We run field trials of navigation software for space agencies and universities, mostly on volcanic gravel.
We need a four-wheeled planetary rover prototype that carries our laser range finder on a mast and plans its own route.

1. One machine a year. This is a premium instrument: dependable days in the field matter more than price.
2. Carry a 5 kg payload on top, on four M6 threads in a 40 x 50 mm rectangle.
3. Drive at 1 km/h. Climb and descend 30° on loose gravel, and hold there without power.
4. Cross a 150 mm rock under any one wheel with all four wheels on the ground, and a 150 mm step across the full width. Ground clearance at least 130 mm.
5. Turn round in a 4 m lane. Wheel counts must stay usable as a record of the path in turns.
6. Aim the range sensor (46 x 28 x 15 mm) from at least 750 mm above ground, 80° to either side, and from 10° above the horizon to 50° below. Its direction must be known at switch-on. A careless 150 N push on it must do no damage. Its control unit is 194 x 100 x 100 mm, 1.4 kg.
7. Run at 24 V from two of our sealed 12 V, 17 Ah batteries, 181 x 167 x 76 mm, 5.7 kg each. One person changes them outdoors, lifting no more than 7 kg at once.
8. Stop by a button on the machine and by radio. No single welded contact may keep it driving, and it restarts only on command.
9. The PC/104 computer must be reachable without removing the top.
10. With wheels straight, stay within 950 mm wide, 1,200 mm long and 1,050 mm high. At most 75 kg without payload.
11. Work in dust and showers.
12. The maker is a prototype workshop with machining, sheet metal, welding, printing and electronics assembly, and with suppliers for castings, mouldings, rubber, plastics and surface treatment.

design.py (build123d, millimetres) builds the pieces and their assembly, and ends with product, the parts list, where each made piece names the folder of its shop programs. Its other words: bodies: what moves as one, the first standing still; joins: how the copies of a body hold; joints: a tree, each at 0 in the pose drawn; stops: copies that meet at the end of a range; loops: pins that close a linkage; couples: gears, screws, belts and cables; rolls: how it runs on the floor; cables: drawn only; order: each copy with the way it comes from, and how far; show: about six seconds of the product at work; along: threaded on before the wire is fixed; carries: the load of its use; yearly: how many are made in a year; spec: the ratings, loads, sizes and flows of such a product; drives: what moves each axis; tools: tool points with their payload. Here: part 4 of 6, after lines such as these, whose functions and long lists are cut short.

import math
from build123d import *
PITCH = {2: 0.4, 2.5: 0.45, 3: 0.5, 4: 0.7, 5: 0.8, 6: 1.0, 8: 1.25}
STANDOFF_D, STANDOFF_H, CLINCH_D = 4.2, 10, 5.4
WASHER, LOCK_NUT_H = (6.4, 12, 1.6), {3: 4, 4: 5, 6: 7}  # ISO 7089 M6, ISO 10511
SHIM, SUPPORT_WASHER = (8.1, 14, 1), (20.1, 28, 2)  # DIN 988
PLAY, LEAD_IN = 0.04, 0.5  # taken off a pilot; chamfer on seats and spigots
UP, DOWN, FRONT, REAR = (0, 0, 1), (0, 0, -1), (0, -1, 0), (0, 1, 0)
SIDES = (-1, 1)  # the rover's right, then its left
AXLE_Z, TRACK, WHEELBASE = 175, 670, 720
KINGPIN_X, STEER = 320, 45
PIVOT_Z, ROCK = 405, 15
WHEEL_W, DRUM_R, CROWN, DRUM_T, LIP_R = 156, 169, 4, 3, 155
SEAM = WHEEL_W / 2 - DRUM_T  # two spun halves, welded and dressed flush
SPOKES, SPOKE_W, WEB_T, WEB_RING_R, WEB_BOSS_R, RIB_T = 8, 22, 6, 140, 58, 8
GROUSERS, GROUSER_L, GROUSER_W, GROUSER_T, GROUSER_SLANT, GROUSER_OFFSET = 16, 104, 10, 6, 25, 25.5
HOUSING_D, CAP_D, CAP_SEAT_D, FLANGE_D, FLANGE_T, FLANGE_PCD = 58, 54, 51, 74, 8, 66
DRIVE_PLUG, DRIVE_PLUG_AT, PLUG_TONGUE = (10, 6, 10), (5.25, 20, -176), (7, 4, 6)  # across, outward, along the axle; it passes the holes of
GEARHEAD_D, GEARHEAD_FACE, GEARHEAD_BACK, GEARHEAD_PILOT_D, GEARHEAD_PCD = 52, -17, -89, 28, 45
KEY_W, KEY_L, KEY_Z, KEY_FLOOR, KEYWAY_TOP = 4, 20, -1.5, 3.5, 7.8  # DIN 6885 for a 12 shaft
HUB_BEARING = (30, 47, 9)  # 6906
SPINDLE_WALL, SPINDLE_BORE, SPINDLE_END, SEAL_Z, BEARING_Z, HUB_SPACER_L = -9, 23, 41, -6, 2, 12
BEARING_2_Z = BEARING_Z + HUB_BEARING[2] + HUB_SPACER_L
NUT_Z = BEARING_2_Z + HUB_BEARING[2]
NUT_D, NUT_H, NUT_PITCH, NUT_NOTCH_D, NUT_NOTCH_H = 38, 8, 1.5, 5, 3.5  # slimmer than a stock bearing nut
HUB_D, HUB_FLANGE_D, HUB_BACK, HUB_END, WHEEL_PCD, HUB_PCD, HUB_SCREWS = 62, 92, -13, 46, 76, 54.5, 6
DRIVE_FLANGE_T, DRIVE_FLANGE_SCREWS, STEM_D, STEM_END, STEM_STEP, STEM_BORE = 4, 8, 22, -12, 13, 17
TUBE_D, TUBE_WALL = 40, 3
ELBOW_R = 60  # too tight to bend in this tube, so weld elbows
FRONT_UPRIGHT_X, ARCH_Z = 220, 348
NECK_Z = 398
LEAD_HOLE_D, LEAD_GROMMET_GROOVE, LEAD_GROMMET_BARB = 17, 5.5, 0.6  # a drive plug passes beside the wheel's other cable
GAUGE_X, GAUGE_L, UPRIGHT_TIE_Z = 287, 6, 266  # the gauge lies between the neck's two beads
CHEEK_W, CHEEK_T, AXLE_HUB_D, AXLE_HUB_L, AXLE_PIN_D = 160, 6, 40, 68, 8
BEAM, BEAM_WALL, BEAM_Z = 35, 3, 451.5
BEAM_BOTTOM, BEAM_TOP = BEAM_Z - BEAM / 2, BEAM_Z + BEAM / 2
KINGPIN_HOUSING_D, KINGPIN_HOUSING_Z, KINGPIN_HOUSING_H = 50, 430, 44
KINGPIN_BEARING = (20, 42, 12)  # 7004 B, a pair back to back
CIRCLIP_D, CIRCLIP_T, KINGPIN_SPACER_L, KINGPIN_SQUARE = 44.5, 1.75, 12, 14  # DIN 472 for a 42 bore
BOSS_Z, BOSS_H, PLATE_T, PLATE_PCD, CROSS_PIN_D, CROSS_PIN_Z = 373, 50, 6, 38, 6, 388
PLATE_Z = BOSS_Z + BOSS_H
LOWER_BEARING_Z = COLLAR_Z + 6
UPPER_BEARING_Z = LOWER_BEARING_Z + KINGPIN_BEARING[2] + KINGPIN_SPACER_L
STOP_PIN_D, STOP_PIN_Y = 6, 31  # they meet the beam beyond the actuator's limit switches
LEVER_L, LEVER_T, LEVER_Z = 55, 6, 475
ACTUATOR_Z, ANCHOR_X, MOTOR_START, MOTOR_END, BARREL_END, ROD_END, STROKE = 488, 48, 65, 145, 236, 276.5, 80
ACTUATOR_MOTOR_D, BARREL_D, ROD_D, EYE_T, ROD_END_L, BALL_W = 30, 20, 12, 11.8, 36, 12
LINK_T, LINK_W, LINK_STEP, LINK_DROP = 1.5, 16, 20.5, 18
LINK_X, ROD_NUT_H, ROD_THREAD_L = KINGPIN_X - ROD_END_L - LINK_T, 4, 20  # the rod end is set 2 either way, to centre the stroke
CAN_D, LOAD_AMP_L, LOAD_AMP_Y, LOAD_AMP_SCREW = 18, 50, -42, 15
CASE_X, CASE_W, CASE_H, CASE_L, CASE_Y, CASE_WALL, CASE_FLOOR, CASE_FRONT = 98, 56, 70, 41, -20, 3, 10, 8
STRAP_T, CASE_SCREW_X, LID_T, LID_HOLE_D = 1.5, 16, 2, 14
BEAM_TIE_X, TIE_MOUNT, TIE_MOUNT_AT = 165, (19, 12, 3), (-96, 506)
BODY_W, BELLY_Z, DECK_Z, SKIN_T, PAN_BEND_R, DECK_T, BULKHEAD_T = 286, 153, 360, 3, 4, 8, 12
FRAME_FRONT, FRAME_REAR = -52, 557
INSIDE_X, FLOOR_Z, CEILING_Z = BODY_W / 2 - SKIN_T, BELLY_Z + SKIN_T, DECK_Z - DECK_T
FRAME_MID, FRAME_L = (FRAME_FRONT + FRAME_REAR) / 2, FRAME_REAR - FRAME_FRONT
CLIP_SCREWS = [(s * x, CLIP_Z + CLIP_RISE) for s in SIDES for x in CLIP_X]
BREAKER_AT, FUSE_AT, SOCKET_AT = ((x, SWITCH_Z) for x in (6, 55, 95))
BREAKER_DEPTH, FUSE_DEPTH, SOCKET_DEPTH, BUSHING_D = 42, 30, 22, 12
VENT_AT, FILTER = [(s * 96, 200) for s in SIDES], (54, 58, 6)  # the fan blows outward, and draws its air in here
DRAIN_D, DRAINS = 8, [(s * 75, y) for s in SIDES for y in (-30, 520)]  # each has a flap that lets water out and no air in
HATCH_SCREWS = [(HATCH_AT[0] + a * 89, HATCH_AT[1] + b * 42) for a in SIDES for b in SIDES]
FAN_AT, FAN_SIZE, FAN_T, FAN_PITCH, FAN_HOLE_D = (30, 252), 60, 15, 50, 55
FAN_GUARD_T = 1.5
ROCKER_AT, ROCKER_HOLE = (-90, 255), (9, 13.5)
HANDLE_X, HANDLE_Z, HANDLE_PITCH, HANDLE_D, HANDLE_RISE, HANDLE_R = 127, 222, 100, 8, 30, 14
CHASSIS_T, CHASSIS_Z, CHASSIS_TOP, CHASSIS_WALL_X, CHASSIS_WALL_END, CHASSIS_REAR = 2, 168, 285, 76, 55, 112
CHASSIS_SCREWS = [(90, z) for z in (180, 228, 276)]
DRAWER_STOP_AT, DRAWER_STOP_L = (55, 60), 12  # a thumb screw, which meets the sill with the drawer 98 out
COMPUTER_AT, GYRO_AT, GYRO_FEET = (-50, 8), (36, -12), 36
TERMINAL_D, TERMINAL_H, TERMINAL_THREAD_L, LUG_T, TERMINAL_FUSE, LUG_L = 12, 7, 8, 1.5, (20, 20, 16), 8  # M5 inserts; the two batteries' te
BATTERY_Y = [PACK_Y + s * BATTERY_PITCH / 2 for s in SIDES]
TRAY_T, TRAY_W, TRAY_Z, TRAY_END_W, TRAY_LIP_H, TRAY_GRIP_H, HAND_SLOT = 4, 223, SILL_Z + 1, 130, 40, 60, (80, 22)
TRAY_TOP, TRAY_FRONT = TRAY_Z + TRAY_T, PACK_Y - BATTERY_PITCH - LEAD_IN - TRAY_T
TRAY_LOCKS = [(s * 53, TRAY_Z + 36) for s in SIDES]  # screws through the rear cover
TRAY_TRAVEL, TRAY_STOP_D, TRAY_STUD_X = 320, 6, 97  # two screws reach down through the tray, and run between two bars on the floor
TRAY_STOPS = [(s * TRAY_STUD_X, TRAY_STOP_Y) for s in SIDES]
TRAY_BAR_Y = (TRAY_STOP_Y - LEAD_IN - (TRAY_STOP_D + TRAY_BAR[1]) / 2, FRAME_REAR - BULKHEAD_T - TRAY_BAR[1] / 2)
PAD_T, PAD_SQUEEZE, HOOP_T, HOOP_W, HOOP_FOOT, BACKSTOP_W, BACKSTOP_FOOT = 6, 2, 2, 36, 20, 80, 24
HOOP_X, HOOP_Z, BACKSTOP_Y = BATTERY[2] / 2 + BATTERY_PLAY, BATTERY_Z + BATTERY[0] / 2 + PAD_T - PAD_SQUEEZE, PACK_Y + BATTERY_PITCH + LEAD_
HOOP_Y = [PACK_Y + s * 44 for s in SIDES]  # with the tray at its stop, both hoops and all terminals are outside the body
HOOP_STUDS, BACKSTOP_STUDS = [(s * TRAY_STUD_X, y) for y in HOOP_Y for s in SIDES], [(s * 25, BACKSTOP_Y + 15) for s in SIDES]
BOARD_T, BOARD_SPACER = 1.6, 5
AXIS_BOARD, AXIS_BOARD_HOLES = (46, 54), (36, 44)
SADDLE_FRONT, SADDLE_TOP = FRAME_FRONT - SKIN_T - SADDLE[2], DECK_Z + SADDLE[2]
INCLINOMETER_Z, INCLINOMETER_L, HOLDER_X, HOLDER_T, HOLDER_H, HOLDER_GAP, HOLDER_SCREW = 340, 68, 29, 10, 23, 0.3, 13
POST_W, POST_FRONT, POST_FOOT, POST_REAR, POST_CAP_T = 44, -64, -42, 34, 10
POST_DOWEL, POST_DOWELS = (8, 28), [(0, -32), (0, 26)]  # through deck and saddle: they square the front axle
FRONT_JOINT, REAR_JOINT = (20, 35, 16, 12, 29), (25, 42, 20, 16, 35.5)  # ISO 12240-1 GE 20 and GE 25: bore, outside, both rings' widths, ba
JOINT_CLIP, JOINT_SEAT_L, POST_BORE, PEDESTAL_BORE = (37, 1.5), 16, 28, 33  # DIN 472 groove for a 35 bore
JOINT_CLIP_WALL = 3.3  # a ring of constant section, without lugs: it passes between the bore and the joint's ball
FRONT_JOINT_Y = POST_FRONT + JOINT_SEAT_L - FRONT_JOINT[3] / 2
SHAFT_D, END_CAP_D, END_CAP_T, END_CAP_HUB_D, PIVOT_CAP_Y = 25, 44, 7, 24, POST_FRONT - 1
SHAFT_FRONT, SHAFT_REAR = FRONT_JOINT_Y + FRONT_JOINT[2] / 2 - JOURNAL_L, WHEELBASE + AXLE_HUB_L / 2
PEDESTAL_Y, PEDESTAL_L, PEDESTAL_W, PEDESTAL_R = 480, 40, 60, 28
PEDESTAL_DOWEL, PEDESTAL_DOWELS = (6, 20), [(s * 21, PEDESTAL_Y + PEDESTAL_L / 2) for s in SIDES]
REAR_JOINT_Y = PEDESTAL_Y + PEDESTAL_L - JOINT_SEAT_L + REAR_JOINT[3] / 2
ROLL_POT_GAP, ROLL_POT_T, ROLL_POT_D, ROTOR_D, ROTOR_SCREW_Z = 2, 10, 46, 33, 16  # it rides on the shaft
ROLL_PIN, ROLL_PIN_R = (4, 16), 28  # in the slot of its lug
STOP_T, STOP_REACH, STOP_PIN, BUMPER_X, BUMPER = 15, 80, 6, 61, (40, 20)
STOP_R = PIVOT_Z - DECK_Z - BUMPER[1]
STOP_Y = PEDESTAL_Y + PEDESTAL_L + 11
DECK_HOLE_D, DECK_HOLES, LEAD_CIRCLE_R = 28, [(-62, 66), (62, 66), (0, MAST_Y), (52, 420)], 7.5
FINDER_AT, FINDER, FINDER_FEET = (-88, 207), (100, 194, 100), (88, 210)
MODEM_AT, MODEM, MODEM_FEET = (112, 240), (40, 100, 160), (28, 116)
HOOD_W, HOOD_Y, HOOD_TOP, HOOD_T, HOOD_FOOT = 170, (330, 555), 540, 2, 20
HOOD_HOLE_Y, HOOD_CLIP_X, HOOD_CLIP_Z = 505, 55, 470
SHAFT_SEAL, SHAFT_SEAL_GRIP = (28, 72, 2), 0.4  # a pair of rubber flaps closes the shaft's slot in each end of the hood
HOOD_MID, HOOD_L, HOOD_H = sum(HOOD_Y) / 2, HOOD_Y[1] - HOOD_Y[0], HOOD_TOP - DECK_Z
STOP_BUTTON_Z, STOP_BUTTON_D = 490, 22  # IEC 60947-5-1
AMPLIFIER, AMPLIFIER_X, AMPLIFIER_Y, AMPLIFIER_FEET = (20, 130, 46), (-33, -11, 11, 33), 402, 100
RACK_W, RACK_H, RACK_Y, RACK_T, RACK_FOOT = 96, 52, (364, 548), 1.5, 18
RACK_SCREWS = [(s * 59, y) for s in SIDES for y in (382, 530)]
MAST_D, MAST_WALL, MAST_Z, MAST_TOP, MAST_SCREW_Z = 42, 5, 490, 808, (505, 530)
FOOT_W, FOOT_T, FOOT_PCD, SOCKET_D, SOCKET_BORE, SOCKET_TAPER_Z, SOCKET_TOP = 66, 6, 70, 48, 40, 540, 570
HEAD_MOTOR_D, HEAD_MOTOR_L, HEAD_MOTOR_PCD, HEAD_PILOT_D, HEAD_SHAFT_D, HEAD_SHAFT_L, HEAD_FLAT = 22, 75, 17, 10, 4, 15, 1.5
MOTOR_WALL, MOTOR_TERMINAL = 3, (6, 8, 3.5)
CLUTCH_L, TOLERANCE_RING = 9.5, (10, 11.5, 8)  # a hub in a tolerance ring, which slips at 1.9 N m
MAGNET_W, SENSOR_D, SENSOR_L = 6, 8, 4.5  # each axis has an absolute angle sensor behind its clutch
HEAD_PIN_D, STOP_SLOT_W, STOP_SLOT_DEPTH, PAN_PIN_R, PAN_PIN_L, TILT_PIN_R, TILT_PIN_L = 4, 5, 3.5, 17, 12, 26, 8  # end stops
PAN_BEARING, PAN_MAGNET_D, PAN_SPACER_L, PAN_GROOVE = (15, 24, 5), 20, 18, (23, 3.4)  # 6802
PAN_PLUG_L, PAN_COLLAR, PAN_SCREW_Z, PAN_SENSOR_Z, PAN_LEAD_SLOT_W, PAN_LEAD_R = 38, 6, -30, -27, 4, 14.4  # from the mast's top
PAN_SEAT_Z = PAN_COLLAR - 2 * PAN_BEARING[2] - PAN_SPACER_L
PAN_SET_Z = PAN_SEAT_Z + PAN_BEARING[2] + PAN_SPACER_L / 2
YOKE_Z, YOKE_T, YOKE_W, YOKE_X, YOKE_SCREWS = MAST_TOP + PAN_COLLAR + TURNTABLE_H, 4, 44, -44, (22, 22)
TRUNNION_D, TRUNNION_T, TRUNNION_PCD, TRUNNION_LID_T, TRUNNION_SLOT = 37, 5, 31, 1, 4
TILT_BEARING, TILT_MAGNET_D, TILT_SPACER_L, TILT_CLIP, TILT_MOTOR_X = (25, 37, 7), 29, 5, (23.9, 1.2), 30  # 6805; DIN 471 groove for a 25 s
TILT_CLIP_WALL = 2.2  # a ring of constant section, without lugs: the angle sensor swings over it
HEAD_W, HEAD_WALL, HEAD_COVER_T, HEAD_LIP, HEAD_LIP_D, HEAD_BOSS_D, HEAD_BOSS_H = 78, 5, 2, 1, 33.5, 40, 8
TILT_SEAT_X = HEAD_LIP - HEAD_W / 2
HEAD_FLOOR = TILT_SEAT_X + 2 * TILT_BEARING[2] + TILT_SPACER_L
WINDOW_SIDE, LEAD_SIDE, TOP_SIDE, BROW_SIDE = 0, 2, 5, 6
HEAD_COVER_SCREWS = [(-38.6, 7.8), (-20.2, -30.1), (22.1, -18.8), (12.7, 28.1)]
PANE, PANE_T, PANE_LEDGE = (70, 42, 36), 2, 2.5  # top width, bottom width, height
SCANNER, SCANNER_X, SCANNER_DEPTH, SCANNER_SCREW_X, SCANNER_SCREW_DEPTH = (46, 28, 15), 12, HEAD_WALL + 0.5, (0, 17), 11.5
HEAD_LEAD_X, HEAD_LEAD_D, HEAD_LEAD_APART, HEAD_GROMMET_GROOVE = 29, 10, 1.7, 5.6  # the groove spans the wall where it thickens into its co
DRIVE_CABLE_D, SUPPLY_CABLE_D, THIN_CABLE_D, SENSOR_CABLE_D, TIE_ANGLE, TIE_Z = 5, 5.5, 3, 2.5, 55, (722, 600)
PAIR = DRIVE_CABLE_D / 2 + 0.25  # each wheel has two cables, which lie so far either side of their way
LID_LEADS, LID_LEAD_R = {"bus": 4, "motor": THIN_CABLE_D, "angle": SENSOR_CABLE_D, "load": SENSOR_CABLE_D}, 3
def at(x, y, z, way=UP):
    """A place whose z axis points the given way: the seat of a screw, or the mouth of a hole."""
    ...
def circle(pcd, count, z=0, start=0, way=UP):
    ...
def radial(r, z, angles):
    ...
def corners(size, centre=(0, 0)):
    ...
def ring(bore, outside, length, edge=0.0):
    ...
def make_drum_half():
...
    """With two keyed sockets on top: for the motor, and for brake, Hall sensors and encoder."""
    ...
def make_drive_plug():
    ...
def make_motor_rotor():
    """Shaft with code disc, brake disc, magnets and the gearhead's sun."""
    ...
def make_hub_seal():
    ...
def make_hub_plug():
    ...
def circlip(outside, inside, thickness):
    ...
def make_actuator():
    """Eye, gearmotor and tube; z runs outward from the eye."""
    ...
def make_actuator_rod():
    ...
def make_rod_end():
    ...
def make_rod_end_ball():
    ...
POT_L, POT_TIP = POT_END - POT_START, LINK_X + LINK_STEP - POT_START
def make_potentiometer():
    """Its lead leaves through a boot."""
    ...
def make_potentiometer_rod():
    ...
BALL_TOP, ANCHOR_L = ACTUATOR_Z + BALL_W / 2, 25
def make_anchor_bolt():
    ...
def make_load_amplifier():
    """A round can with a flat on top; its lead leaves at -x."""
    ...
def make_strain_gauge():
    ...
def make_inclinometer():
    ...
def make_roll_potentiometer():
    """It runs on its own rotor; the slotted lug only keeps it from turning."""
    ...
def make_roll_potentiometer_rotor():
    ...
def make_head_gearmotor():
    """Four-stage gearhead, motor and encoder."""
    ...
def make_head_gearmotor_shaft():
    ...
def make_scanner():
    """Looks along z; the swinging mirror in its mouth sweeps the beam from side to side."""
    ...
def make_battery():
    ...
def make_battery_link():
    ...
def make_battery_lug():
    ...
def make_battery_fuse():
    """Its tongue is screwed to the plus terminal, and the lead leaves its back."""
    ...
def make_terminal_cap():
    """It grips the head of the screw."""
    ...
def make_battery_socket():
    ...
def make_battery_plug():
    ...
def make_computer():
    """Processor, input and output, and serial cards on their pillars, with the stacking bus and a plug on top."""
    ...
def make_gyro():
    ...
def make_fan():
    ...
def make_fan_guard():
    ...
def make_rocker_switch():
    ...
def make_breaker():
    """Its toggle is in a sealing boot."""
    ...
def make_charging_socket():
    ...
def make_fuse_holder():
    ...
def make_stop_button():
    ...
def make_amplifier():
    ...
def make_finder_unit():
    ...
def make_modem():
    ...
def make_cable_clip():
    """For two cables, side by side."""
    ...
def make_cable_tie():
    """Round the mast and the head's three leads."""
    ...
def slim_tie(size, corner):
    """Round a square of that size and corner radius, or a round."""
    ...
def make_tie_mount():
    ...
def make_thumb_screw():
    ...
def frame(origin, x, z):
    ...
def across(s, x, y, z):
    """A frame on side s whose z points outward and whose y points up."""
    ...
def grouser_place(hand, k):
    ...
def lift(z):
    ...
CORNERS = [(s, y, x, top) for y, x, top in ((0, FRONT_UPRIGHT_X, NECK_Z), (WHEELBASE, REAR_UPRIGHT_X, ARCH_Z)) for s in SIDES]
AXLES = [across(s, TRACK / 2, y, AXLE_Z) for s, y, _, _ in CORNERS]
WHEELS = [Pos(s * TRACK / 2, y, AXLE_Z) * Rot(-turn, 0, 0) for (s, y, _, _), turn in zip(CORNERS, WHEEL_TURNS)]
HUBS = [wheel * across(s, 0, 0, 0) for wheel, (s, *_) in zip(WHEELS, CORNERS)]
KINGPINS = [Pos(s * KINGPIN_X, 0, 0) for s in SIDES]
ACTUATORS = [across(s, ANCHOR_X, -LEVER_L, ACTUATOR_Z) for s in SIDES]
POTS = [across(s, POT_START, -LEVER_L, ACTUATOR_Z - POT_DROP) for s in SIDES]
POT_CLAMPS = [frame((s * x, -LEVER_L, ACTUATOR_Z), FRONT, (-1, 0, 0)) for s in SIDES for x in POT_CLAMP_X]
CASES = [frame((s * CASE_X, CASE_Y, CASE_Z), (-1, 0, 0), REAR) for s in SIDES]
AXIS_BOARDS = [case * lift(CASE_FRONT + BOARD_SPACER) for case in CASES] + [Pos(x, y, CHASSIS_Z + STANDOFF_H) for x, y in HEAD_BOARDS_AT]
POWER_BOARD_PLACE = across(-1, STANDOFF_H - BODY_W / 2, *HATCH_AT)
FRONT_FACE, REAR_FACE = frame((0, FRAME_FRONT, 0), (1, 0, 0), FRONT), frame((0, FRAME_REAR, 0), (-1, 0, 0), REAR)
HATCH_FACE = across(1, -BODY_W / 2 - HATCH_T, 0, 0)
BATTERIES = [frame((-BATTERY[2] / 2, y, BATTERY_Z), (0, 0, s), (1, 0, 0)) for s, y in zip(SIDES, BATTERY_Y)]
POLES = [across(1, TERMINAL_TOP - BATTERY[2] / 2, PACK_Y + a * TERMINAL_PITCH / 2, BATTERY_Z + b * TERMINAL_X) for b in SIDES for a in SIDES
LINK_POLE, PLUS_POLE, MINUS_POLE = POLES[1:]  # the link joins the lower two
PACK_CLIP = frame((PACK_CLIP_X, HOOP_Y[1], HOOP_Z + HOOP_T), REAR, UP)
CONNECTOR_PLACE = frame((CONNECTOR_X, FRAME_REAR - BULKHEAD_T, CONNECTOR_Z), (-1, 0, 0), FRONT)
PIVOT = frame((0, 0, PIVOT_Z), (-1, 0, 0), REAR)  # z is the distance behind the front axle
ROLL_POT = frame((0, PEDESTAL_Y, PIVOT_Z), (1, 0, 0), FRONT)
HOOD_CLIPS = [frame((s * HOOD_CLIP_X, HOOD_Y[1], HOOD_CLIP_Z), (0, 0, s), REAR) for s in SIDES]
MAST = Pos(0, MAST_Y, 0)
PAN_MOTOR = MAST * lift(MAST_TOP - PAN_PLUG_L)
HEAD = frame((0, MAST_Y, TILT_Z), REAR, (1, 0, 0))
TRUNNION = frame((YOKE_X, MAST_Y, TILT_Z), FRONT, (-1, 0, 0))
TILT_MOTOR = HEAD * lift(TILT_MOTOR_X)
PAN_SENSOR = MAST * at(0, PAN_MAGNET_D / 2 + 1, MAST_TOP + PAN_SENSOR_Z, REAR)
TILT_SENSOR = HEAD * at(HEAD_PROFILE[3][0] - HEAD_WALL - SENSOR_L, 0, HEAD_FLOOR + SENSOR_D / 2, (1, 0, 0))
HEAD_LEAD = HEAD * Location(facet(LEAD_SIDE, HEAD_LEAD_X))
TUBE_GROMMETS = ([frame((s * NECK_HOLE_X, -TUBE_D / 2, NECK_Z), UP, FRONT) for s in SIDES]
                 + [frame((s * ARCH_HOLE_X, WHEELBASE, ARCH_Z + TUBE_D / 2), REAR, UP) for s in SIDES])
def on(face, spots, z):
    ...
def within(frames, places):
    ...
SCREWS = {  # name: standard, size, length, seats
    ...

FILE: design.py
    "Mast foot screw": ("ISO4762", 6, 14, within([MAST], circle(FOOT_PCD, 4, SOCKET_Z, 45))),
    "Mast screw": ("ISO7380", 4, 8, within([MAST], [place for z in MAST_SCREW_Z for place in radial(SOCKET_D / 2, z, (90, 270))])),
    "Pan housing screw": ("ISO7380", 3, 10, within([MAST], radial(MAST_D / 2, MAST_TOP + PAN_SCREW_Z, PAN_SCREW_ANGLES))),
    "Head motor screw": ("ISO4762", 2, 6, within([PAN_MOTOR, TILT_MOTOR], circle(HEAD_MOTOR_PCD, 3, MOTOR_WALL, 90))),
    "Pan set screw": ("ISO4026", 3, 4, within([MAST], radial(PAN_GROOVE[0] / 2 + 4, MAST_TOP + PAN_SET_Z, PAN_SET_ANGLES))),
    "Yoke screw": ("ISO10642", 3, 8, on(MAST, corners(YOKE_SCREWS), YOKE_Z + YOKE_T - 0.1)),
    "Trunnion screw": ("ISO7380", 2.5, 10, within([TRUNNION], circle(TRUNNION_PCD, 4, TRUNNION_T + TRUNNION_LID_T, 45))),
    "Head cover screw": ("ISO7380", 2.5, 6, on(HEAD, HEAD_COVER_SCREWS, HEAD_W / 2)),
    "Scanner screw": ("ISO4762", 3, 35, within([HEAD * SCANNER_PLACE], scanner_screws(-SCANNER[1] / 2))),
    "Scanner mount screw": ("ISO7380", 3, 10, within([HEAD], mount_screws())),
}
GROUSER_PLACES = {hand: within(WHEELS, [grouser_place(hand, k) for k in range(GROUSERS)]) for hand in SIDES}


def copies(piece, places):
    return [place * piece for place in places]


def screws(name):
    return copies(screw(*SCREWS[name][:3]), SCREWS[name][3])


if __name__ == "__main__":
    hub_inner, hub_outer = bearing(HUB_BEARING)
    kingpin_inner, kingpin_outer = bearing(KINGPIN_BEARING)
    pan_inner, pan_outer = bearing(PAN_BEARING)
    tilt_inner, tilt_outer = bearing(TILT_BEARING)
    front_inner, front_outer = joint_bearing(FRONT_JOINT)
    rear_inner, rear_outer = joint_bearing(REAR_JOINT)
    hub_bearings = [lift(BEARING_Z), lift(BEARING_2_Z)]
    kingpin_bearings = within(KINGPINS, [lift(LOWER_BEARING_Z), lift(UPPER_BEARING_Z)])
    pan_bearings = [MAST * lift(MAST_TOP + z) for z in (PAN_SEAT_Z, PAN_COLLAR - PAN_BEARING[2])]

    tilt_bearings = [HEAD * lift(z) for z in (TILT_SEAT_X, HEAD_FLOOR - TILT_BEARING[2])]
    outward = lambda x, z: [frame((s * x, -LEVER_L, z), (s, 0, 0), UP) for s in SIDES]
    assembly = Compound(children=[
        Pos(0, 0, BELLY_Z) * make_body_pan(),  # Body pan-1
        *copies(make_drain_valve(), on(lift(BELLY_Z), DRAINS, 0)),  # Drain valve
        FRONT_FACE * lift(-BULKHEAD_T) * make_front_bulkhead(),  # Front bulkhead-1
        REAR_FACE * lift(-BULKHEAD_T) * make_rear_bulkhead(),  # Rear bulkhead-1
        *copies(make_longeron(), [frame((s * INSIDE_X, FRAME_MID, CEILING_Z), (-s, 0, 0), UP) for s in SIDES]),  # Longeron
        lift(CEILING_Z) * make_deck(),  # Deck-1
        FRONT_FACE * make_brow(),  # Brow-1
        REAR_FACE * make_rear_cover(),  # Rear cover-1
        REAR_FACE * make_switch_panel(),  # Switch panel-1
        REAR_FACE * Pos(*BREAKER_AT) * make_breaker(),  # Breaker-1
        REAR_FACE * Pos(*SOCKET_AT) * make_charging_socket(),  # Charging socket-1
        REAR_FACE * Pos(*FUSE_AT) * make_fuse_holder(),  # Charging fuse-1
        *copies(nut(BUSHING_D, 6), on(REAR_FACE, (BREAKER_AT, SOCKET_AT, FUSE_AT), SKIN_T)),  # Panel nut
        *copies(Box(*FILTER), on(REAR_FACE, VENT_AT, -FILTER[2] / 2)),  # Air filter
        HATCH_FACE * make_hatch_cover(),  # Hatch cover-1
        *copies(clinch_nut(4), [at(-INSIDE_X, y, z, (1, 0, 0)) for y, z in HATCH_SCREWS]),  # Hatch clinch nut
        *copies(make_runner(), within(RUNNERS, [lift(FLOOR_Z)])),  # Runner
        *copies(make_battery_runner(), within(TRAY_RUNNERS, [lift(FLOOR_Z)])),  # Battery runner
        *copies(make_tray_bar(), [Pos(0, y, FLOOR_Z) for y in TRAY_BAR_Y]),  # Tray bar
        lift(TRAY_Z) * make_battery_tray(),  # Battery tray-1
        *copies(clinch_nut(4), [at(x, FRAME_REAR - TRAY_T, z, FRONT) for x, z in TRAY_LOCKS]),  # Tray clinch nut
        *copies(clinch_nut(TRAY_STOP_D), on(lift(TRAY_TOP), TRAY_STOPS, 0)),  # Stop clinch nut
        *copies(stud(4, 12), on(lift(TRAY_Z), HOOP_STUDS + BACKSTOP_STUDS, 0) + [PACK_CLIP * lift(-HOOP_T)]),  # Battery stud
        *copies(make_battery_mat(), [Pos(0, y, TRAY_TOP) for y in BATTERY_Y]),  # Battery mat
        *copies(make_battery(), BATTERIES),  # Battery
        PLUS_POLE * make_battery_fuse(),  # Battery fuse-1
        LINK_POLE * Rot(0, 0, 90) * make_battery_link(),  # Battery link-1
        MINUS_POLE * make_battery_lug(),  # Battery lug-1
        *copies(make_terminal_cap(), within(POLES, [lift(LUG_T)])),  # Terminal cap
        *copies(make_battery_pad(), [Pos(0, y, HOOP_Z - PAD_T) for y in HOOP_Y]),  # Battery pad
        *copies(make_battery_hoop(), [Pos(0, y, TRAY_TOP) for y in HOOP_Y]),  # Battery hoop
        PACK_CLIP * make_cable_clip(),  # Battery cable clip-1
        Pos(0, BACKSTOP_Y, TRAY_TOP) * make_battery_backstop(),  # Battery backstop-1
        *copies(nut(4, LOCK_NUT_H[4]), on(lift(TRAY_TOP), HOOP_STUDS + BACKSTOP_STUDS, HOOP_T) + [PACK_CLIP * lift(2)]),  # Battery nut
        CONNECTOR_PLACE * make_battery_socket(),  # Battery socket-1
        CONNECTOR_PLACE * make_battery_plug(),  # Battery plug-1
        *copies(ring(3, STANDOFF_D, STANDOFF_H), [at(BODY_W / 2, y, z, (-1, 0, 0)) for y, z in POWER_BOARD_FEET]),  # Wall standoff
        POWER_BOARD_PLACE * make_power_board(),  # Power board-1
        FRONT_FACE * make_front_panel(),  # Front panel-1
        *copies(make_handle(), [FRONT_FACE * Pos(s * HANDLE_X, HANDLE_Z, SKIN_T) * Rot(0, 0, 90) for s in SIDES]),  # Handle
        *copies(make_fan_guard(), [FRONT_FACE * Pos(*FAN_AT, z) for z in (0, -FAN_GUARD_T - FAN_T)]),  # Fan guard
        FRONT_FACE * Pos(*FAN_AT, -FAN_GUARD_T) * make_fan(),  # Fan-1
        *copies(nut(3, LOCK_NUT_H[3]), [at(x, FRAME_FRONT + 2 * FAN_GUARD_T + FAN_T, z, REAR) for x, z in FAN_SCREWS]),  # Fan nut
        FRONT_FACE * Pos(*ROCKER_AT, SKIN_T) * make_rocker_switch(),  # Rocker switch-1
        lift(CHASSIS_Z) * make_drawer_chassis(),  # Drawer chassis-1
        *copies(clinch_nut(4), [at(x, FRAME_FRONT + CHASSIS_T, z, REAR) for x, z in CHASSIS_SCREWS] + [Pos(*DRAWER_STOP_AT, CHASSIS_Z + CHASSIS_T)]),  # Chassis clinch nut
        Pos(*DRAWER_STOP_AT, CHASSIS_Z + CHASSIS_T + 2) * make_thumb_screw(),  # Drawer stop-1
        *copies(ring(3, STANDOFF_D, STANDOFF_H), on(lift(CHASSIS_Z), HEAD_BOARD_FEET, 0)),  # Tray standoff
        Pos(*COMPUTER_AT, CHASSIS_Z + CHASSIS_T) * make_computer(),  # Computer-1
        Pos(*GYRO_AT, CHASSIS_Z + CHASSIS_T) * make_gyro(),  # Gyro-1
        *copies(make_axis_board(), AXIS_BOARDS),  # Axis board
        Pos(0, SADDLE_FRONT, SADDLE_TOP) * make_saddle(),  # Saddle-1
        across(1, 0, SADDLE_FRONT - CAN_D / 2, INCLINOMETER_Z) * make_inclinometer(),  # Inclinometer-1
        *copies(make_inclinometer_clamp(), [frame((s * HOLDER_X, SADDLE_FRONT - HOLDER_GAP, INCLINOMETER_Z), UP, (1, 0, 0)) for s in SIDES]),  # Inclinometer clamp
        *copies(make_cable_clip(), on(FRONT_FACE, CLIP_SCREWS, SKIN_T)),  # Cable clip
        lift(PIVOT_Z) * make_centre_post(),  # Centre post-1
        *copies(dowel(*POST_DOWEL), on(lift(CEILING_Z), POST_DOWELS, 0)),  # Post dowel
        lift(BEAM_TOP) * make_post_cap(),  # Post cap-1
        lift(BEAM_Z) * make_beam(),  # Beam-1
        frame((BEAM_TIE_X, 0, BEAM_Z), DOWN, (1, 0, 0)) * slim_tie(BEAM, BEAM_WALL + 0.5),  # Beam tie-1
        *copies(make_kingpin_housing(), within(KINGPINS, [lift(KINGPIN_HOUSING_Z)])),  # Kingpin housing
        *copies(kingpin_inner, kingpin_bearings),  # Kingpin bearing inner ring
        *copies(kingpin_outer, kingpin_bearings),  # Kingpin bearing outer ring
        *copies(make_kingpin_inner_spacer(), within(KINGPINS, [lift(UPPER_BEARING_Z - KINGPIN_SPACER_L)])),  # Kingpin inner spacer
        *copies(make_kingpin_outer_spacer(), within(KINGPINS, [lift(UPPER_BEARING_Z - KINGPIN_SPACER_L)])),  # Kingpin outer spacer
        *copies(circlip(CIRCLIP_D, CIRCLIP_D - 7.6, CIRCLIP_T), within(KINGPINS, [lift(LOWER_BEARING_Z - CIRCLIP_T)])),  # Circlip
        *copies(make_driver_strap(), [Pos(s * CASE_X, 0, BEAM_TOP) for s in SIDES]),  # Driver strap
        *copies(make_driver_case(), CASES),  # Driver case
        *copies(make_driver_lid(), within(CASES, [lift(CASE_L)])),  # Driver lid
        *copies(grommet(LID_HOLE_D, LID_T, [(*lid_lead(port), d) for port, d in LID_LEADS.items()]), within(CASES, [lift(CASE_L + LID_T)])),  # Lid grommet
        frame((TIE_MOUNT_AT[0], CASE_Y, TIE_MOUNT_AT[1]), (1, 0, 0), FRONT) * make_tie_mount(),  # Tie mount-1
        *copies(ring(3.2, 6, BOARD_SPACER), within(CASES, [Pos(x, y, CASE_FRONT) for x, y in corners(AXIS_BOARD_HOLES)])),  # Board spacer
        *copies(make_kingpin(), within(KINGPINS, [lift(BOSS_Z)])),  # Kingpin
        *copies(make_knuckle_boss(), within(KINGPINS, [lift(BOSS_Z)])),  # Knuckle boss
        *copies(spring_pin(CROSS_PIN_D, 45), within(KINGPINS, [at(0, -22.5, CROSS_PIN_Z, REAR)])),  # Cross pin
        *copies(make_knuckle_plate(), within(KINGPINS, [lift(PLATE_Z)])),  # Knuckle plate
        *copies(spring_pin(STOP_PIN_D, 20), within(KINGPINS, [Pos(0, s * STOP_PIN_Y, PLATE_Z) for s in SIDES])),  # Stop pin
        *copies(make_load_amplifier(), [frame((s * KINGPIN_X, LOAD_AMP_Y, PLATE_Z), (s, 0, 0), UP) for s in SIDES]),  # Load amplifier
        *copies(make_strain_gauge(), [Pos(s * GAUGE_X, 0, NECK_Z) for s in SIDES]),  # Strain gauge
        *copies(make_knuckle_neck(), [frame((s * KINGPIN_X, 0, NECK_Z), (s, 0, 0), (0, 0, s)) for s in SIDES]),  # Knuckle neck
        *copies(make_elbow(), [frame((s * x, y, top - ELBOW_R), (-s if y else s, 0, 0), UP) for s, y, x, top in CORNERS]),  # Elbow
        *copies(make_front_upright(), [Pos(s * x, y, AXLE_Z) for s, y, x, _ in CORNERS[:2]]),  # Front upright
        *copies(slim_tie(TUBE_D, 0), [Pos(s * FRONT_UPRIGHT_X, 0, UPRIGHT_TIE_Z) for s in SIDES]),  # Upright tie
        *copies(make_rear_upright(), [Pos(s * x, y, AXLE_Z) for s, y, x, _ in CORNERS[2:]]),  # Rear upright
        *copies(make_gusset(), [frame((s * (x + TUBE_D / 2), y, AXLE_Z + HOUSING_D / 2), (s, 0, 0), (0, -s, 0)) for s, y, x, _ in CORNERS]),  # Gusset
        *copies(ring(*SUPPORT_WASHER), within(KINGPINS, [lift(LEVER_Z - k * SUPPORT_WASHER[2]) for k in (2, 1)])),  # Support washer
        *copies(make_steering_lever(), within(KINGPINS, [lift(LEVER_Z)])),  # Steering lever
        *copies(ring(8.4, 24, 2), within(KINGPINS, [lift(LEVER_Z + LEVER_T)])),  # Kingpin washer
        *copies(ring(*SHIM), outward(KINGPIN_X, LEVER_Z + LEVER_T)),  # Rod end shim
        *copies(nut(8, ROD_NUT_H), outward(KINGPIN_X, LEVER_Z - ROD_NUT_H)),  # Lever lock nut
        *copies(make_rod_end_ball(), outward(KINGPIN_X, ACTUATOR_Z)),  # Rod end ball
        *copies(make_rod_end(), outward(KINGPIN_X, ACTUATOR_Z)),  # Rod end
        *copies(nut(8, ROD_NUT_H), within(ACTUATORS, [lift(LINK_X - ROD_NUT_H - ANCHOR_X)])),  # Rod lock nut
        *copies(make_actuator(), ACTUATORS),  # Actuator
        *copies(make_actuator_rod(), ACTUATORS),  # Actuator rod
        *copies(ring(*SHIM), within(outward(ANCHOR_X, BEAM_TOP + POST_CAP_T), [lift(k * SHIM[2]) for k in range(3)])),  # Eye shim
        *copies(make_anchor_bolt(), outward(ANCHOR_X, BEAM_TOP + ANCHOR_L)),  # Anchor bolt
        *copies(ring(*WASHER), outward(ANCHOR_X, BEAM_TOP - WASHER[2])),  # Anchor washer
        *copies(nut(6, LOCK_NUT_H[6]), [at(s * ANCHOR_X, -LEVER_L, BEAM_TOP - WASHER[2], DOWN) for s in SIDES]),  # Anchor nut
        *copies(make_sensor_clamp(), POT_CLAMPS),  # Sensor clamp
        *copies(nut(3, LOCK_NUT_H[3]), within(POT_CLAMPS, [at(-POT_CLAMP_WAIST / 2, POT_CLAMP_SCREW, 0, (-1, 0, 0))])),  # Sensor clamp nut
        *copies(make_potentiometer(), POTS),  # Potentiometer
        *copies(make_potentiometer_rod(), POTS),  # Potentiometer rod
        *copies(make_sensor_link(), outward(LINK_X, ACTUATOR_Z)),  # Sensor link
        *copies(nut(3, LOCK_NUT_H[3]), within(POTS, [lift(POT_TIP + LINK_T)])),  # Sensor link nut
        *copies(make_drive_housing(), AXLES),  # Drive housing
        *copies(make_motor_cap(), AXLES),  # Motor cap
        *copies(make_gearhead(), AXLES),  # Gearhead
        *copies(make_gearhead_output(), HUBS),  # Gearhead output
        *copies(make_motor_stator(), AXLES),  # Motor stator
        *copies(make_motor_rotor(), AXLES),  # Motor rotor
        *copies(make_brake(), AXLES),  # Brake
        *copies(make_encoder(), AXLES),  # Encoder
        *copies(make_drive_plug(), within(AXLES, [Pos(s * DRIVE_PLUG_AT[0], *DRIVE_PLUG_AT[1:]) for s in SIDES])),  # Drive plug
        *copies(make_key(), within(HUBS, [Pos(KEY_FLOOR, 0, KEY_Z)])),  # Key
        *copies(make_spindle(), AXLES),  # Spindle
        *copies(make_hub(), HUBS),  # Hub
        *copies(make_hub_seal(), within(HUBS, [lift(SEAL_Z)])),  # Hub seal
        *copies(hub_inner, within(AXLES, hub_bearings)),  # Hub bearing inner ring
        *copies(hub_outer, within(HUBS, hub_bearings)),  # Hub bearing outer ring
        *copies(make_hub_inner_spacer(), within(AXLES, [lift(BEARING_2_Z - HUB_SPACER_L)])),  # Hub inner spacer
        *copies(make_hub_outer_spacer(), within(HUBS, [lift(BEARING_2_Z - HUB_SPACER_L), lift(NUT_Z)])),  # Hub outer spacer
        *copies(make_ring_nut(), within(AXLES, [lift(NUT_Z)])),  # Ring nut
        *copies(make_drive_flange(), HUBS),  # Drive flange
        *copies(make_hub_plug(), within(HUBS, [lift(HUB_END + DRIVE_FLANGE_T)])),  # Hub plug
        *copies(make_wheel_web(), HUBS),  # Wheel web
        *copies(make_wheel_rib(), within(HUBS, [Rot(0, 0, k * 360 / SPOKES) * frame((LIP_R, 0, 0), UP, REAR) for k in range(SPOKES)])),  # Wheel rib
        *copies(make_drum_half(), within(HUBS, [lift(-SEAM), Rot(180, 0, 0) * lift(-SEAM)])),  # Drum half
        *copies(make_right_grouser(), GROUSER_PLACES[-1]),  # Right grouser
        *copies(make_left_grouser(), GROUSER_PLACES[1]),  # Left grouser
        PIVOT * lift(FRONT_JOINT_Y) * front_inner,  # Front joint inner ring-1
        PIVOT * lift(FRONT_JOINT_Y) * front_outer,  # Front joint outer ring-1
        PIVOT * lift(POST_FRONT + JOINT_GROOVE[1] - JOINT_CLIP[1]) * circlip(JOINT_CLIP[0], JOINT_CLIP[0] - 2 * JOINT_CLIP_WALL, JOINT_CLIP[1]),  # Joint circlip-1
        PIVOT * lift(REAR_JOINT_Y) * rear_inner,  # Rear joint inner ring-1
        PIVOT * lift(REAR_JOINT_Y) * rear_outer,  # Rear joint outer ring-1
        PIVOT * lift(PEDESTAL_Y) * make_pedestal(),  # Pedestal-1
        *copies(dowel(*PEDESTAL_DOWEL), on(lift(CEILING_Z), PEDESTAL_DOWELS, 0)),  # Pedestal dowel
        ROLL_POT * Pos(0, -ROLL_PIN_R, -ROLL_PIN[1] / 2) * dowel(*ROLL_PIN),  # Roll potentiometer pin-1
        PIVOT * lift(SHAFT_FRONT) * make_pivot_shaft(),  # Pivot shaft-1
        at(0, PIVOT_CAP_Y, PIVOT_Z, FRONT) * make_pivot_cap(),  # Pivot cap-1
        PIVOT * lift(STOP_Y) * make_stop_lever(),  # Stop lever-1
        Pos(0, STOP_Y, PIVOT_Z - STOP_R) * spring_pin(STOP_PIN, 2 * STOP_R),  # Lever pin-1
        *copies(revolved((0, -10), (8, -10, 0.8), (8, 0), (BUMPER[0], 0), (BUMPER[0], BUMPER[1], 0.5), (0, BUMPER[1])), [Pos(s * BUMPER_X, STOP_Y, DECK_Z) for s in SIDES]),  # Bumper
        ROLL_POT * make_roll_potentiometer(),  # Roll potentiometer-1
        ROLL_POT * make_roll_potentiometer_rotor(),  # Roll potentiometer rotor-1
        PIVOT * lift(WHEELBASE) * make_axle_hub(),  # Axle hub-1
        across(1, -AXLE_HUB_D / 2, WHEELBASE, PIVOT_Z) * spring_pin(AXLE_PIN_D, AXLE_HUB_D),  # Axle pin-1
        *copies(make_axle_cheek(), [PIVOT * lift(WHEELBASE + y) for y in (-TUBE_D / 2 - CHEEK_T, TUBE_D / 2)]),  # Axle cheek
        Pos(0, WHEELBASE, ARCH_Z) * make_arch_tube(),  # Arch tube-1
        Pos(0, HOOD_MID, DECK_Z) * make_hood(),  # Hood-1
        *copies(make_hood_side(), [frame((0, HOOD_MID, DECK_Z), (s, 0, 0), UP) for s in SIDES]),  # Hood side
        *copies(clinch_nut(4), [at(x, y, HOOD_TOP - HOOD_T, DOWN) for x, y in RACK_SCREWS] + within(HOOD_CLIPS, [at(0, 0, -HOOD_T, DOWN)])),  # Hood clinch nut
        *copies(make_shaft_seal(), [frame((0, y + end * SHAFT_SEAL[2] / 2, DECK_Z), (s, 0, 0), (0, -s, 0)) for end, y in zip(SIDES, HOOD_Y) for s in SIDES]),  # Shaft seal
        *copies(make_cable_clip(), HOOD_CLIPS),  # Hood cable clip
        *copies(grommet(LID_HOLE_D, HOOD_T, [(0, 0, SUPPLY_CABLE_D)]), [Pos(x, HOOD_HOLE_Y, HOOD_TOP) for x in AMPLIFIER_X]),  # Hood grommet
        at(0, HOOD_Y[1], STOP_BUTTON_Z, REAR) * make_stop_button(),  # Stop button-1
        at(0, HOOD_Y[1] - HOOD_T, STOP_BUTTON_Z, FRONT) * nut(STOP_BUTTON_D, 6),  # Stop button nut-1
        *copies(make_amplifier(), [Pos(x, AMPLIFIER_Y, HOOD_TOP) for x in AMPLIFIER_X]),  # Amplifier
        Pos(0, sum(RACK_Y) / 2, HOOD_TOP) * make_rack_cover(),  # Rack cover-1
        Pos(*FINDER_AT, DECK_Z) * make_finder_unit(),  # Range finder unit-1
        Pos(*MODEM_AT, DECK_Z) * make_modem(),  # Modem-1
        Pos(*DECK_HOLES[0], DECK_Z) * deck_seal(0),  # Right deck seal-1
        Pos(*DECK_HOLES[1], DECK_Z) * deck_seal(1),  # Left deck seal-1
        Pos(*DECK_HOLES[2], DECK_Z) * deck_seal(2),  # Mast grommet-1
        Pos(*DECK_HOLES[3], DECK_Z) * deck_seal(3),  # Deck grommet-1
        *copies(grommet(LEAD_HOLE_D, LEAD_GROMMET_GROOVE, [(s * PAIR, 0, DRIVE_CABLE_D) for s in SIDES], LEAD_GROMMET_BARB), TUBE_GROMMETS),  # Tube grommet
        HEAD_LEAD * grommet(HEAD_LEAD_D, HEAD_GROMMET_GROOVE, [(-HEAD_LEAD_APART, 0, SENSOR_CABLE_D), (HEAD_LEAD_APART, 0, THIN_CABLE_D)]),  # Head grommet-1
        MAST * lift(DECK_Z) * make_mast_foot(),  # Mast foot-1
        MAST * lift(SOCKET_Z) * make_mast_socket(),  # Mast socket-1
        MAST * lift(MAST_Z) * make_mast_tube(),  # Mast tube-1
        *copies(make_cable_tie(), [MAST * lift(z) * Rot(0, 0, TIE_ANGLE) for z in TIE_Z]),  # Cable tie
        MAST * lift(MAST_TOP) * make_pan_housing(),  # Pan housing-1
        *copies(make_head_gearmotor(), [PAN_MOTOR, TILT_MOTOR]),  # Head gearmotor
        *copies(make_head_gearmotor_shaft(), [PAN_MOTOR, TILT_MOTOR]),  # Head gearmotor shaft
        *copies(make_clutch_hub(), within([PAN_MOTOR, TILT_MOTOR], [lift(HEAD_SHAFT_L - CLUTCH_L)])),  # Clutch hub
        *copies(ring(*TOLERANCE_RING), within([PAN_MOTOR, TILT_MOTOR], [lift(HEAD_SHAFT_L - TOLERANCE_RING[2])])),  # Tolerance ring

        *copies(revolved((0, 0), (SENSOR_D, 0, 0.3), (SENSOR_D, SENSOR_L), (0, SENSOR_L)), [PAN_SENSOR, TILT_SENSOR]),  # Angle sensor
        *copies(pan_inner, pan_bearings),  # Pan bearing inner ring
        *copies(pan_outer, pan_bearings),  # Pan bearing outer ring
        pan_bearings[0] * lift(PAN_BEARING[2]) * make_pan_spacer(),  # Pan spacer-1
        pan_bearings[0] * lift(PAN_BEARING[2]) * make_pan_inner_spacer(),  # Pan inner spacer-1
        MAST * lift(MAST_TOP + PAN_SENSOR_Z - MAGNET_W / 2) * ring(PAN_BEARING[0], PAN_MAGNET_D, MAGNET_W),  # Pan magnet-1
        MAST * lift(MAST_TOP + PAN_COLLAR) * make_turntable(),  # Turntable-1
        MAST * Pos(0, PAN_PIN_R, MAST_TOP + PAN_COLLAR - STOP_SLOT_DEPTH + 0.5) * dowel(HEAD_PIN_D, PAN_PIN_L),  # Pan stop pin-1
        MAST * lift(YOKE_Z) * make_yoke(),  # Yoke-1
        HEAD * Pos(0, -TILT_PIN_R, YOKE_X) * dowel(HEAD_PIN_D, TILT_PIN_L),  # Tilt stop pin-1
        TRUNNION * make_trunnion(),  # Trunnion-1
        TRUNNION * lift(TRUNNION_T) * make_trunnion_lid(),  # Trunnion lid-1
        HEAD * lift(YOKE_X + YOKE_T) * ring(TILT_BEARING[0] + 0.2, 28.6, TILT_SEAT_X - YOKE_X - YOKE_T),  # Wave spring-1
        *copies(tilt_inner, tilt_bearings),  # Tilt bearing inner ring
        *copies(tilt_outer, tilt_bearings),  # Tilt bearing outer ring
        tilt_bearings[0] * lift(TILT_BEARING[2]) * make_tilt_spacer(),  # Tilt spacer-1
        HEAD * lift(HEAD_FLOOR) * ring(TILT_BEARING[0] + PLAY, TILT_MAGNET_D, MAGNET_W),  # Tilt magnet-1
        HEAD * lift(HEAD_FLOOR + MAGNET_W) * circlip(TILT_CLIP[0] + 2 * TILT_CLIP_WALL, *TILT_CLIP),  # Tilt circlip-1
        HEAD * make_head_housing(),  # Head housing-1
        HEAD * lift(HEAD_W / 2 - HEAD_COVER_T) * make_head_cover(),  # Head cover-1
        HEAD * Location(facet(WINDOW_SIDE)) * lift(-PANE_T) * make_head_window(),  # Head window-1
        HEAD * SCANNER_PLACE * make_scanner(),  # Scanner-1
        HEAD * make_scanner_mount(),  # Scanner mount-1
        *screws("Wheel bolt"),  # Wheel bolt
        *screws("Drive flange screw"),  # Drive flange screw
        *screws("Spindle screw"),  # Spindle screw
        *screws("Gearhead screw"),  # Gearhead screw
        *screws("Motor cap screw"),  # Motor cap screw
        *screws("Knuckle plate screw"),  # Knuckle plate screw
        *screws("Load amplifier screw"),  # Load amplifier screw
        *screws("Kingpin screw"),  # Kingpin screw
        *screws("Rod end screw"),  # Rod end screw
        *screws("Sensor clamp screw"),  # Sensor clamp screw
        *screws("Driver case screw"),  # Driver case screw
        *screws("Driver lid screw"),  # Driver lid screw
        *screws("Driver board screw"),  # Driver board screw
        *screws("Head board screw"),  # Head board screw
        *screws("Power board screw"),  # Power board screw
        *screws("Post screw"),  # Post screw
        *screws("Post cap screw"),  # Post cap screw
        *screws("Beam screw"),  # Beam screw
        *screws("Saddle screw"),  # Saddle screw
        *screws("Inclinometer screw"),  # Inclinometer screw
        *screws("Pivot cap screw"),  # Pivot cap screw
        *screws("Pedestal screw"),  # Pedestal screw
        *screws("Rotor set screw"),  # Rotor set screw
        *screws("Side screw"),  # Side screw
        *screws("Floor screw"),  # Floor screw
        *screws("Runner screw"),  # Runner screw
        *screws("Deck screw"),  # Deck screw
        *screws("Blanking screw"),  # Blanking screw
        *screws("Brow screw"),  # Brow screw
        *screws("Clip screw"),  # Clip screw
        *screws("Panel screw"),  # Panel screw
        *screws("Chassis screw"),  # Chassis screw
        *screws("Fan screw"),  # Fan screw
        *screws("Handle screw"),  # Handle screw
        *screws("Rear cover screw"),  # Rear cover screw
        *screws("Switch panel screw"),  # Switch panel screw
        *screws("Socket screw"),  # Socket screw
        *screws("Terminal screw"),  # Terminal screw
        *screws("Tray stop"),  # Tray stop
        *screws("Hatch screw"),  # Hatch screw
        *screws("Battery screw"),  # Battery screw
        *screws("Tray screw"),  # Tray screw
        *screws("Hood screw"),  # Hood screw
        *screws("Amplifier screw"),  # Amplifier screw
        *screws("Rack screw"),  # Rack screw
        *screws("Hood clip screw"),  # Hood clip screw
        *screws("Unit screw"),  # Unit screw
        *screws("Mast foot screw"),  # Mast foot screw
        *screws("Mast screw"),  # Mast screw
        *screws("Pan housing screw"),  # Pan housing screw
        *screws("Head motor screw"),  # Head motor screw
        *screws("Pan set screw"),  # Pan set screw
        *screws("Yoke screw"),  # Yoke screw
        *screws("Trunnion screw"),  # Trunnion screw
        *screws("Head cover screw"),  # Head cover screw
        *screws("Scanner screw"),  # Scanner screw
        *screws("Scanner mount screw"),  # Scanner mount screw
    ])

# ================================================================ product

ALUMINIUM, SHEET, EXTRUDED, STAINLESS = "aluminium 6061-T6", "aluminium 5052-H32", "aluminium 6063-T6", "stainless steel 304"
WHITE, BLACK, BRIGHT = "white paint", "black paint", "aluminium"
MADE = {
    (ALUMINIUM, WHITE): ["Wheel web", "Wheel rib", "Drive housing", "Motor cap", "Spindle", "Hub", "Front upright", "Rear upright", "Knuckle neck", "Gusset", "Arch tube",
                         "Axle cheek", "Axle hub", "Knuckle boss", "Knuckle plate", "Kingpin housing", "Beam", "Centre post", "Post cap", "Pivot cap", "Deck", "Mast foot",
                         "Mast socket", "Mast tube", "Pan housing", "Turntable"],
    (ALUMINIUM, BRIGHT): ["Hub inner spacer", "Hub outer spacer", "Kingpin inner spacer", "Kingpin outer spacer", "Sensor clamp", "Inclinometer clamp", "Pedestal",
                          "Stop lever", "Front bulkhead", "Rear bulkhead", "Pan spacer", "Pan inner spacer", "Tilt spacer", "Scanner mount"],
    (ALUMINIUM, BLACK): ["Driver case", "Driver lid"],
    (ALUMINIUM, "#45301f paint"): ["Head housing", "Head cover", "Trunnion", "Trunnion lid"],
    (EXTRUDED, BRIGHT): ["Longeron"],
    (EXTRUDED, "#8a8378 paint"): ["Saddle"],
    (SHEET, WHITE): ["Drum half", "Body pan", "Hatch cover", "Brow", "Switch panel", "Rear cover", "Hood", "Hood side", "Rack cover", "Driver strap", "Yoke"],
    (SHEET, "#cbd9db paint"): ["Front panel"],
    (SHEET, BRIGHT): ["Drawer chassis", "Battery tray", "Battery hoop", "Battery backstop", "Sensor link"],
    (STAINLESS, "stainless steel"): ["Ring nut", "Steering lever", "Handle"],
    ("alloy steel 42CrMo4", "nickel"): ["Drive flange", "Kingpin", "Clutch hub"],
    ("hardened shaft steel", "chrome"): ["Pivot shaft"],
    ("rubber NR", "black rubber"): ["Right grouser", "Left grouser", "Battery mat"],
    ("rubber EPDM", "black rubber"): ["Shaft seal"],
    ("foam", "black rubber"): ["Battery pad"],
    ("acetal (POM)", "white plastic"): ["Runner", "Battery runner", "Tray bar"],
    ("acrylic", "#4a0c08 plastic"): ["Head window"],
    ("FR4", "green plastic"): ["Axis board", "Power board"],
}
STEEL, RUBBER, DARK = "stainless steel", "black rubber", "black plastic"
pieces = {name: {"folder": name.lower().replace(" ", "_"), "material": material, "finish": finish} for (material, finish), names in MADE.items() for name in names}
pieces.update({name: {"bought": f"{kind} M{size:g}x{length}", "finish": STEEL} for name, (kind, size, length, _) in SCREWS.items()})


def thread(d, place, length, male=False, pitch=None):
    """A thread that runs down from a place."""
    ends = [[round(v, 3) for v in (place * lift(z)).position] for z in (0, -length)]
    return {"male": male, "d": d, "pitch": pitch or PITCH[d], "from": ends[0], "to": ends[1]}


def tappings(d, places, length):
    return [thread(d, place, length) for place in places]


def bought(what, finish, **words):
    return {"bought": what, "finish": finish, **words}


def bearing_rings(name, what, inner={}, outer={}):
    return {f"{name} inner ring": bought(what, STEEL, **inner), f"{name} outer ring": bought(what, STEEL, **outer)}


WHEEL_MOTOR = "planetary gearbox 52 mm 216:1 with brushless motor 24 V 100 W, spring-applied brake and 500-line encoder"
ACTUATOR = "linear actuator 24 V 20 W, self-locking lead screw, 600 N at 0.83 A, static load 2000 N, 80 stroke, with limit switches"
HEAD_MOTOR = "DC motor 24 V 3 W, 22 mm, with four-stage planetary gearbox 690:1 and encoder"
LINEAR_POT, RING_POT, JOINT_HEAD = "linear potentiometer 5 kOhm, 80 stroke", "hollow-shaft potentiometer 5 kOhm, 25 bore, with its own bearing", "rod end M8 female, ISO 12240-4"
pieces["Spindle"]["threads"] = [thread(HUB_BEARING[0], lift(SPINDLE_END), SPINDLE_END - SPINDLE_RELIEF[2], True, NUT_PITCH)]
pieces["Ring nut"]["threads"] = [thread(HUB_BEARING[0], lift(NUT_H), NUT_H, pitch=NUT_PITCH)]
pieces.update({
    "Gearhead": bought(WHEEL_MOTOR, STEEL, grams=620, threads=tappings(4, circle(GEARHEAD_PCD, 4, GEARHEAD_FACE, 45), 10)),
    "Gearhead output": bought(WHEEL_MOTOR, STEEL, grams=150),
    "Motor stator": bought(WHEEL_MOTOR, "black paint", grams=300),
    "Motor rotor": bought(WHEEL_MOTOR, STEEL, grams=110),
    "Brake": bought(WHEEL_MOTOR, STEEL, grams=70),
    "Encoder": bought(WHEEL_MOTOR, DARK, grams=15),
    "Key": bought("parallel key DIN 6885 A 4x4x20", "steel"),
    **bearing_rings("Hub bearing", "ball bearing 6906-2RS, 30 x 47 x 9", {"grams": 18}, {"grams": 30}),
    **bearing_rings("Kingpin bearing", "angular contact ball bearing 7004 B-2RS, 20 x 42 x 12", {"grams": 25}, {"grams": 42}),
    **bearing_rings("Pan bearing", "BEARING 6802"),
    **bearing_rings("Tilt bearing", "BEARING 6805"),
    **bearing_rings("Front joint", "spherical plain bearing ISO 12240-1 GE 20 UK-2RS", {"grams": 27}, {"grams": 38}),
    **bearing_rings("Rear joint", "spherical plain bearing ISO 12240-1 GE 25 UK-2RS", {"grams": 52}, {"grams": 63}),
    "Joint circlip": bought(f"internal circlip 35x1.5 without lugs, constant section {JOINT_CLIP_WALL}, for a DIN 472 groove", "blackened steel", material="spring steel", flexible=True),
    "Tilt circlip": bought(f"external circlip 25x1.2 without lugs, constant section {TILT_CLIP_WALL}, for a DIN 471 groove", "blackened steel", material="spring steel", flexible=True),
    "Wave spring": bought("crest-to-crest wave spring for a 25 shaft, 4 high when free, 80 N at 2", STEEL, grams=1),
    "Tolerance ring": bought("tolerance ring 10 x 8 for a bore of 11.5, as a torque limiter of 1.9 N m", STEEL, grams=1),
    "Angle sensor": bought("absolute Hall angle sensor 5 V 0.1 W, read from the side, 0.1 deg", DARK, grams=2),
    "Pan magnet": bought("ring magnet 15 x 20 x 6, magnetised across", "nickel", grams=6),
    "Tilt magnet": bought("ring magnet 25 x 29 x 6, magnetised across", "nickel", grams=7),
    **{name: bought(f"ISO2338 {d}x{length}", STEEL) for name, (d, length) in (
        ("Post dowel", POST_DOWEL), ("Pedestal dowel", PEDESTAL_DOWEL), ("Roll potentiometer pin", ROLL_PIN),
        ("Pan stop pin", (HEAD_PIN_D, PAN_PIN_L)), ("Tilt stop pin", (HEAD_PIN_D, TILT_PIN_L)))},
    "Drive plug": bought("keyed right-angle plug, 3 poles of 10 A or 12 signal poles", DARK, material="nylon", grams=2),
    "Hub seal": bought("shaft seal DIN 3760 AS 35x45x7", RUBBER, material="rubber NBR", grams=8),
    "Hub plug": bought("ribbed blanking plug 17", RUBBER, material="rubber EPDM", grams=2),
    "Elbow": bought("butt-weld elbow 90 deg, 40 x 3, R60", WHITE, material=ALUMINIUM),
    "Circlip": bought("internal circlip DIN 472 42x1.75", "blackened steel", material="spring steel", flexible=True),
    "Cross pin": bought("spring pin ISO 8752 6x45", "zinc steel", material="spring steel"),
    "Stop pin": bought("spring pin ISO 8752 6x20", "zinc steel", material="spring steel"),
    "Support washer": bought("support washer DIN 988 20x28x2", STEEL),
    "Kingpin washer": bought("large washer ISO 7093 8", STEEL),
    "Rod end shim": bought("shim ring DIN 988 8x14x1", STEEL),
    "Lever lock nut": bought("ISO4035 M8", STEEL),
    "Eye shim": bought("shim ring DIN 988 8x14x1", STEEL),
    "Anchor bolt": bought(f"shoulder screw ISO 7379 8x{ANCHOR_L}", STEEL, threads=[thread(6, lift(-ANCHOR_L), 11, True)]),
    "Anchor washer": bought("ISO7089 M6", STEEL),
    "Anchor nut": bought("ISO7040 M6", STEEL),
    "Actuator": bought(ACTUATOR, "#2a211d paint", grams=380),
    "Actuator rod": bought(ACTUATOR, "chrome", grams=70, threads=[thread(8, lift(ROD_END - ANCHOR_X + ROD_THREAD_L), ROD_THREAD_L, True)]),
    "Rod end": bought(JOINT_HEAD, STEEL, grams=38, threads=[thread(8, at(-ROD_END_L, 0, 0, (-1, 0, 0)), 17)]),
    "Rod end ball": bought(JOINT_HEAD, STEEL, grams=8),
    "Rod lock nut": bought("ISO4035 M8", STEEL),
    "Potentiometer": bought(LINEAR_POT, "#1d211f paint", grams=30),
    "Potentiometer rod": bought(LINEAR_POT, "chrome", grams=9, threads=[thread(3, lift(POT_TIP + 6), 6, True)]),
    "Sensor clamp nut": bought("ISO10511 M3", STEEL),
    "Sensor link nut": bought("ISO10511 M3", STEEL),
    "Load amplifier": bought("in-line strain gauge amplifier 5 V 0.1 W", "#2a211d paint", grams=30, threads=tappings(3, [at(s * LOAD_AMP_SCREW, 0, 0) for s in SIDES], 6)),
    "Strain gauge": bought("strain gauge bridge 350 Ohm, encapsulated", "white plastic", grams=1),
    "Board spacer": bought("spacer 3.2x6x5", "white plastic", material="nylon"),
    "Lever pin": bought("spring pin ISO 8752 6x50", "zinc steel", material="spring steel"),
    "Axle pin": bought("spring pin ISO 8752 8x40", "zinc steel", material="spring steel"),
    "Bumper": bought("rubber buffer 40x20 with M8 stud, 2 kN", RUBBER, material="rubber NR", grams=50, threads=[thread(8, lift(0), 10, True)]),
    "Roll potentiometer": bought(RING_POT, DARK, grams=25),
    "Roll potentiometer rotor": bought(RING_POT, BRIGHT, grams=15, threads=tappings(3, radial(ROTOR_D / 2, ROTOR_SCREW_Z, [90]), 4)),
    "Head gearmotor": bought(HEAD_MOTOR, STEEL, grams=125, threads=tappings(2, circle(HEAD_MOTOR_PCD, 3, 0, 90), 4.5)),
    "Head gearmotor shaft": bought(HEAD_MOTOR, STEEL, grams=10),
    "Scanner": bought("line-scanning laser range sensor 12 V 3 W, 60 deg fan, 20 lines a second", DARK, grams=45),
    "Range finder unit": bought("laser range finder control unit 12 V 10 W", "#d9c48a paint", grams=1400),
    "Modem": bought("radio modem 12 V 4 W with two stop relays, their contacts in series, and a start contact, all of 2 A", "#7a5a3c paint", grams=600),
    "Inclinometer": bought("two-axis inclinometer 5 V 0.1 W", "#2a211d paint", grams=45),
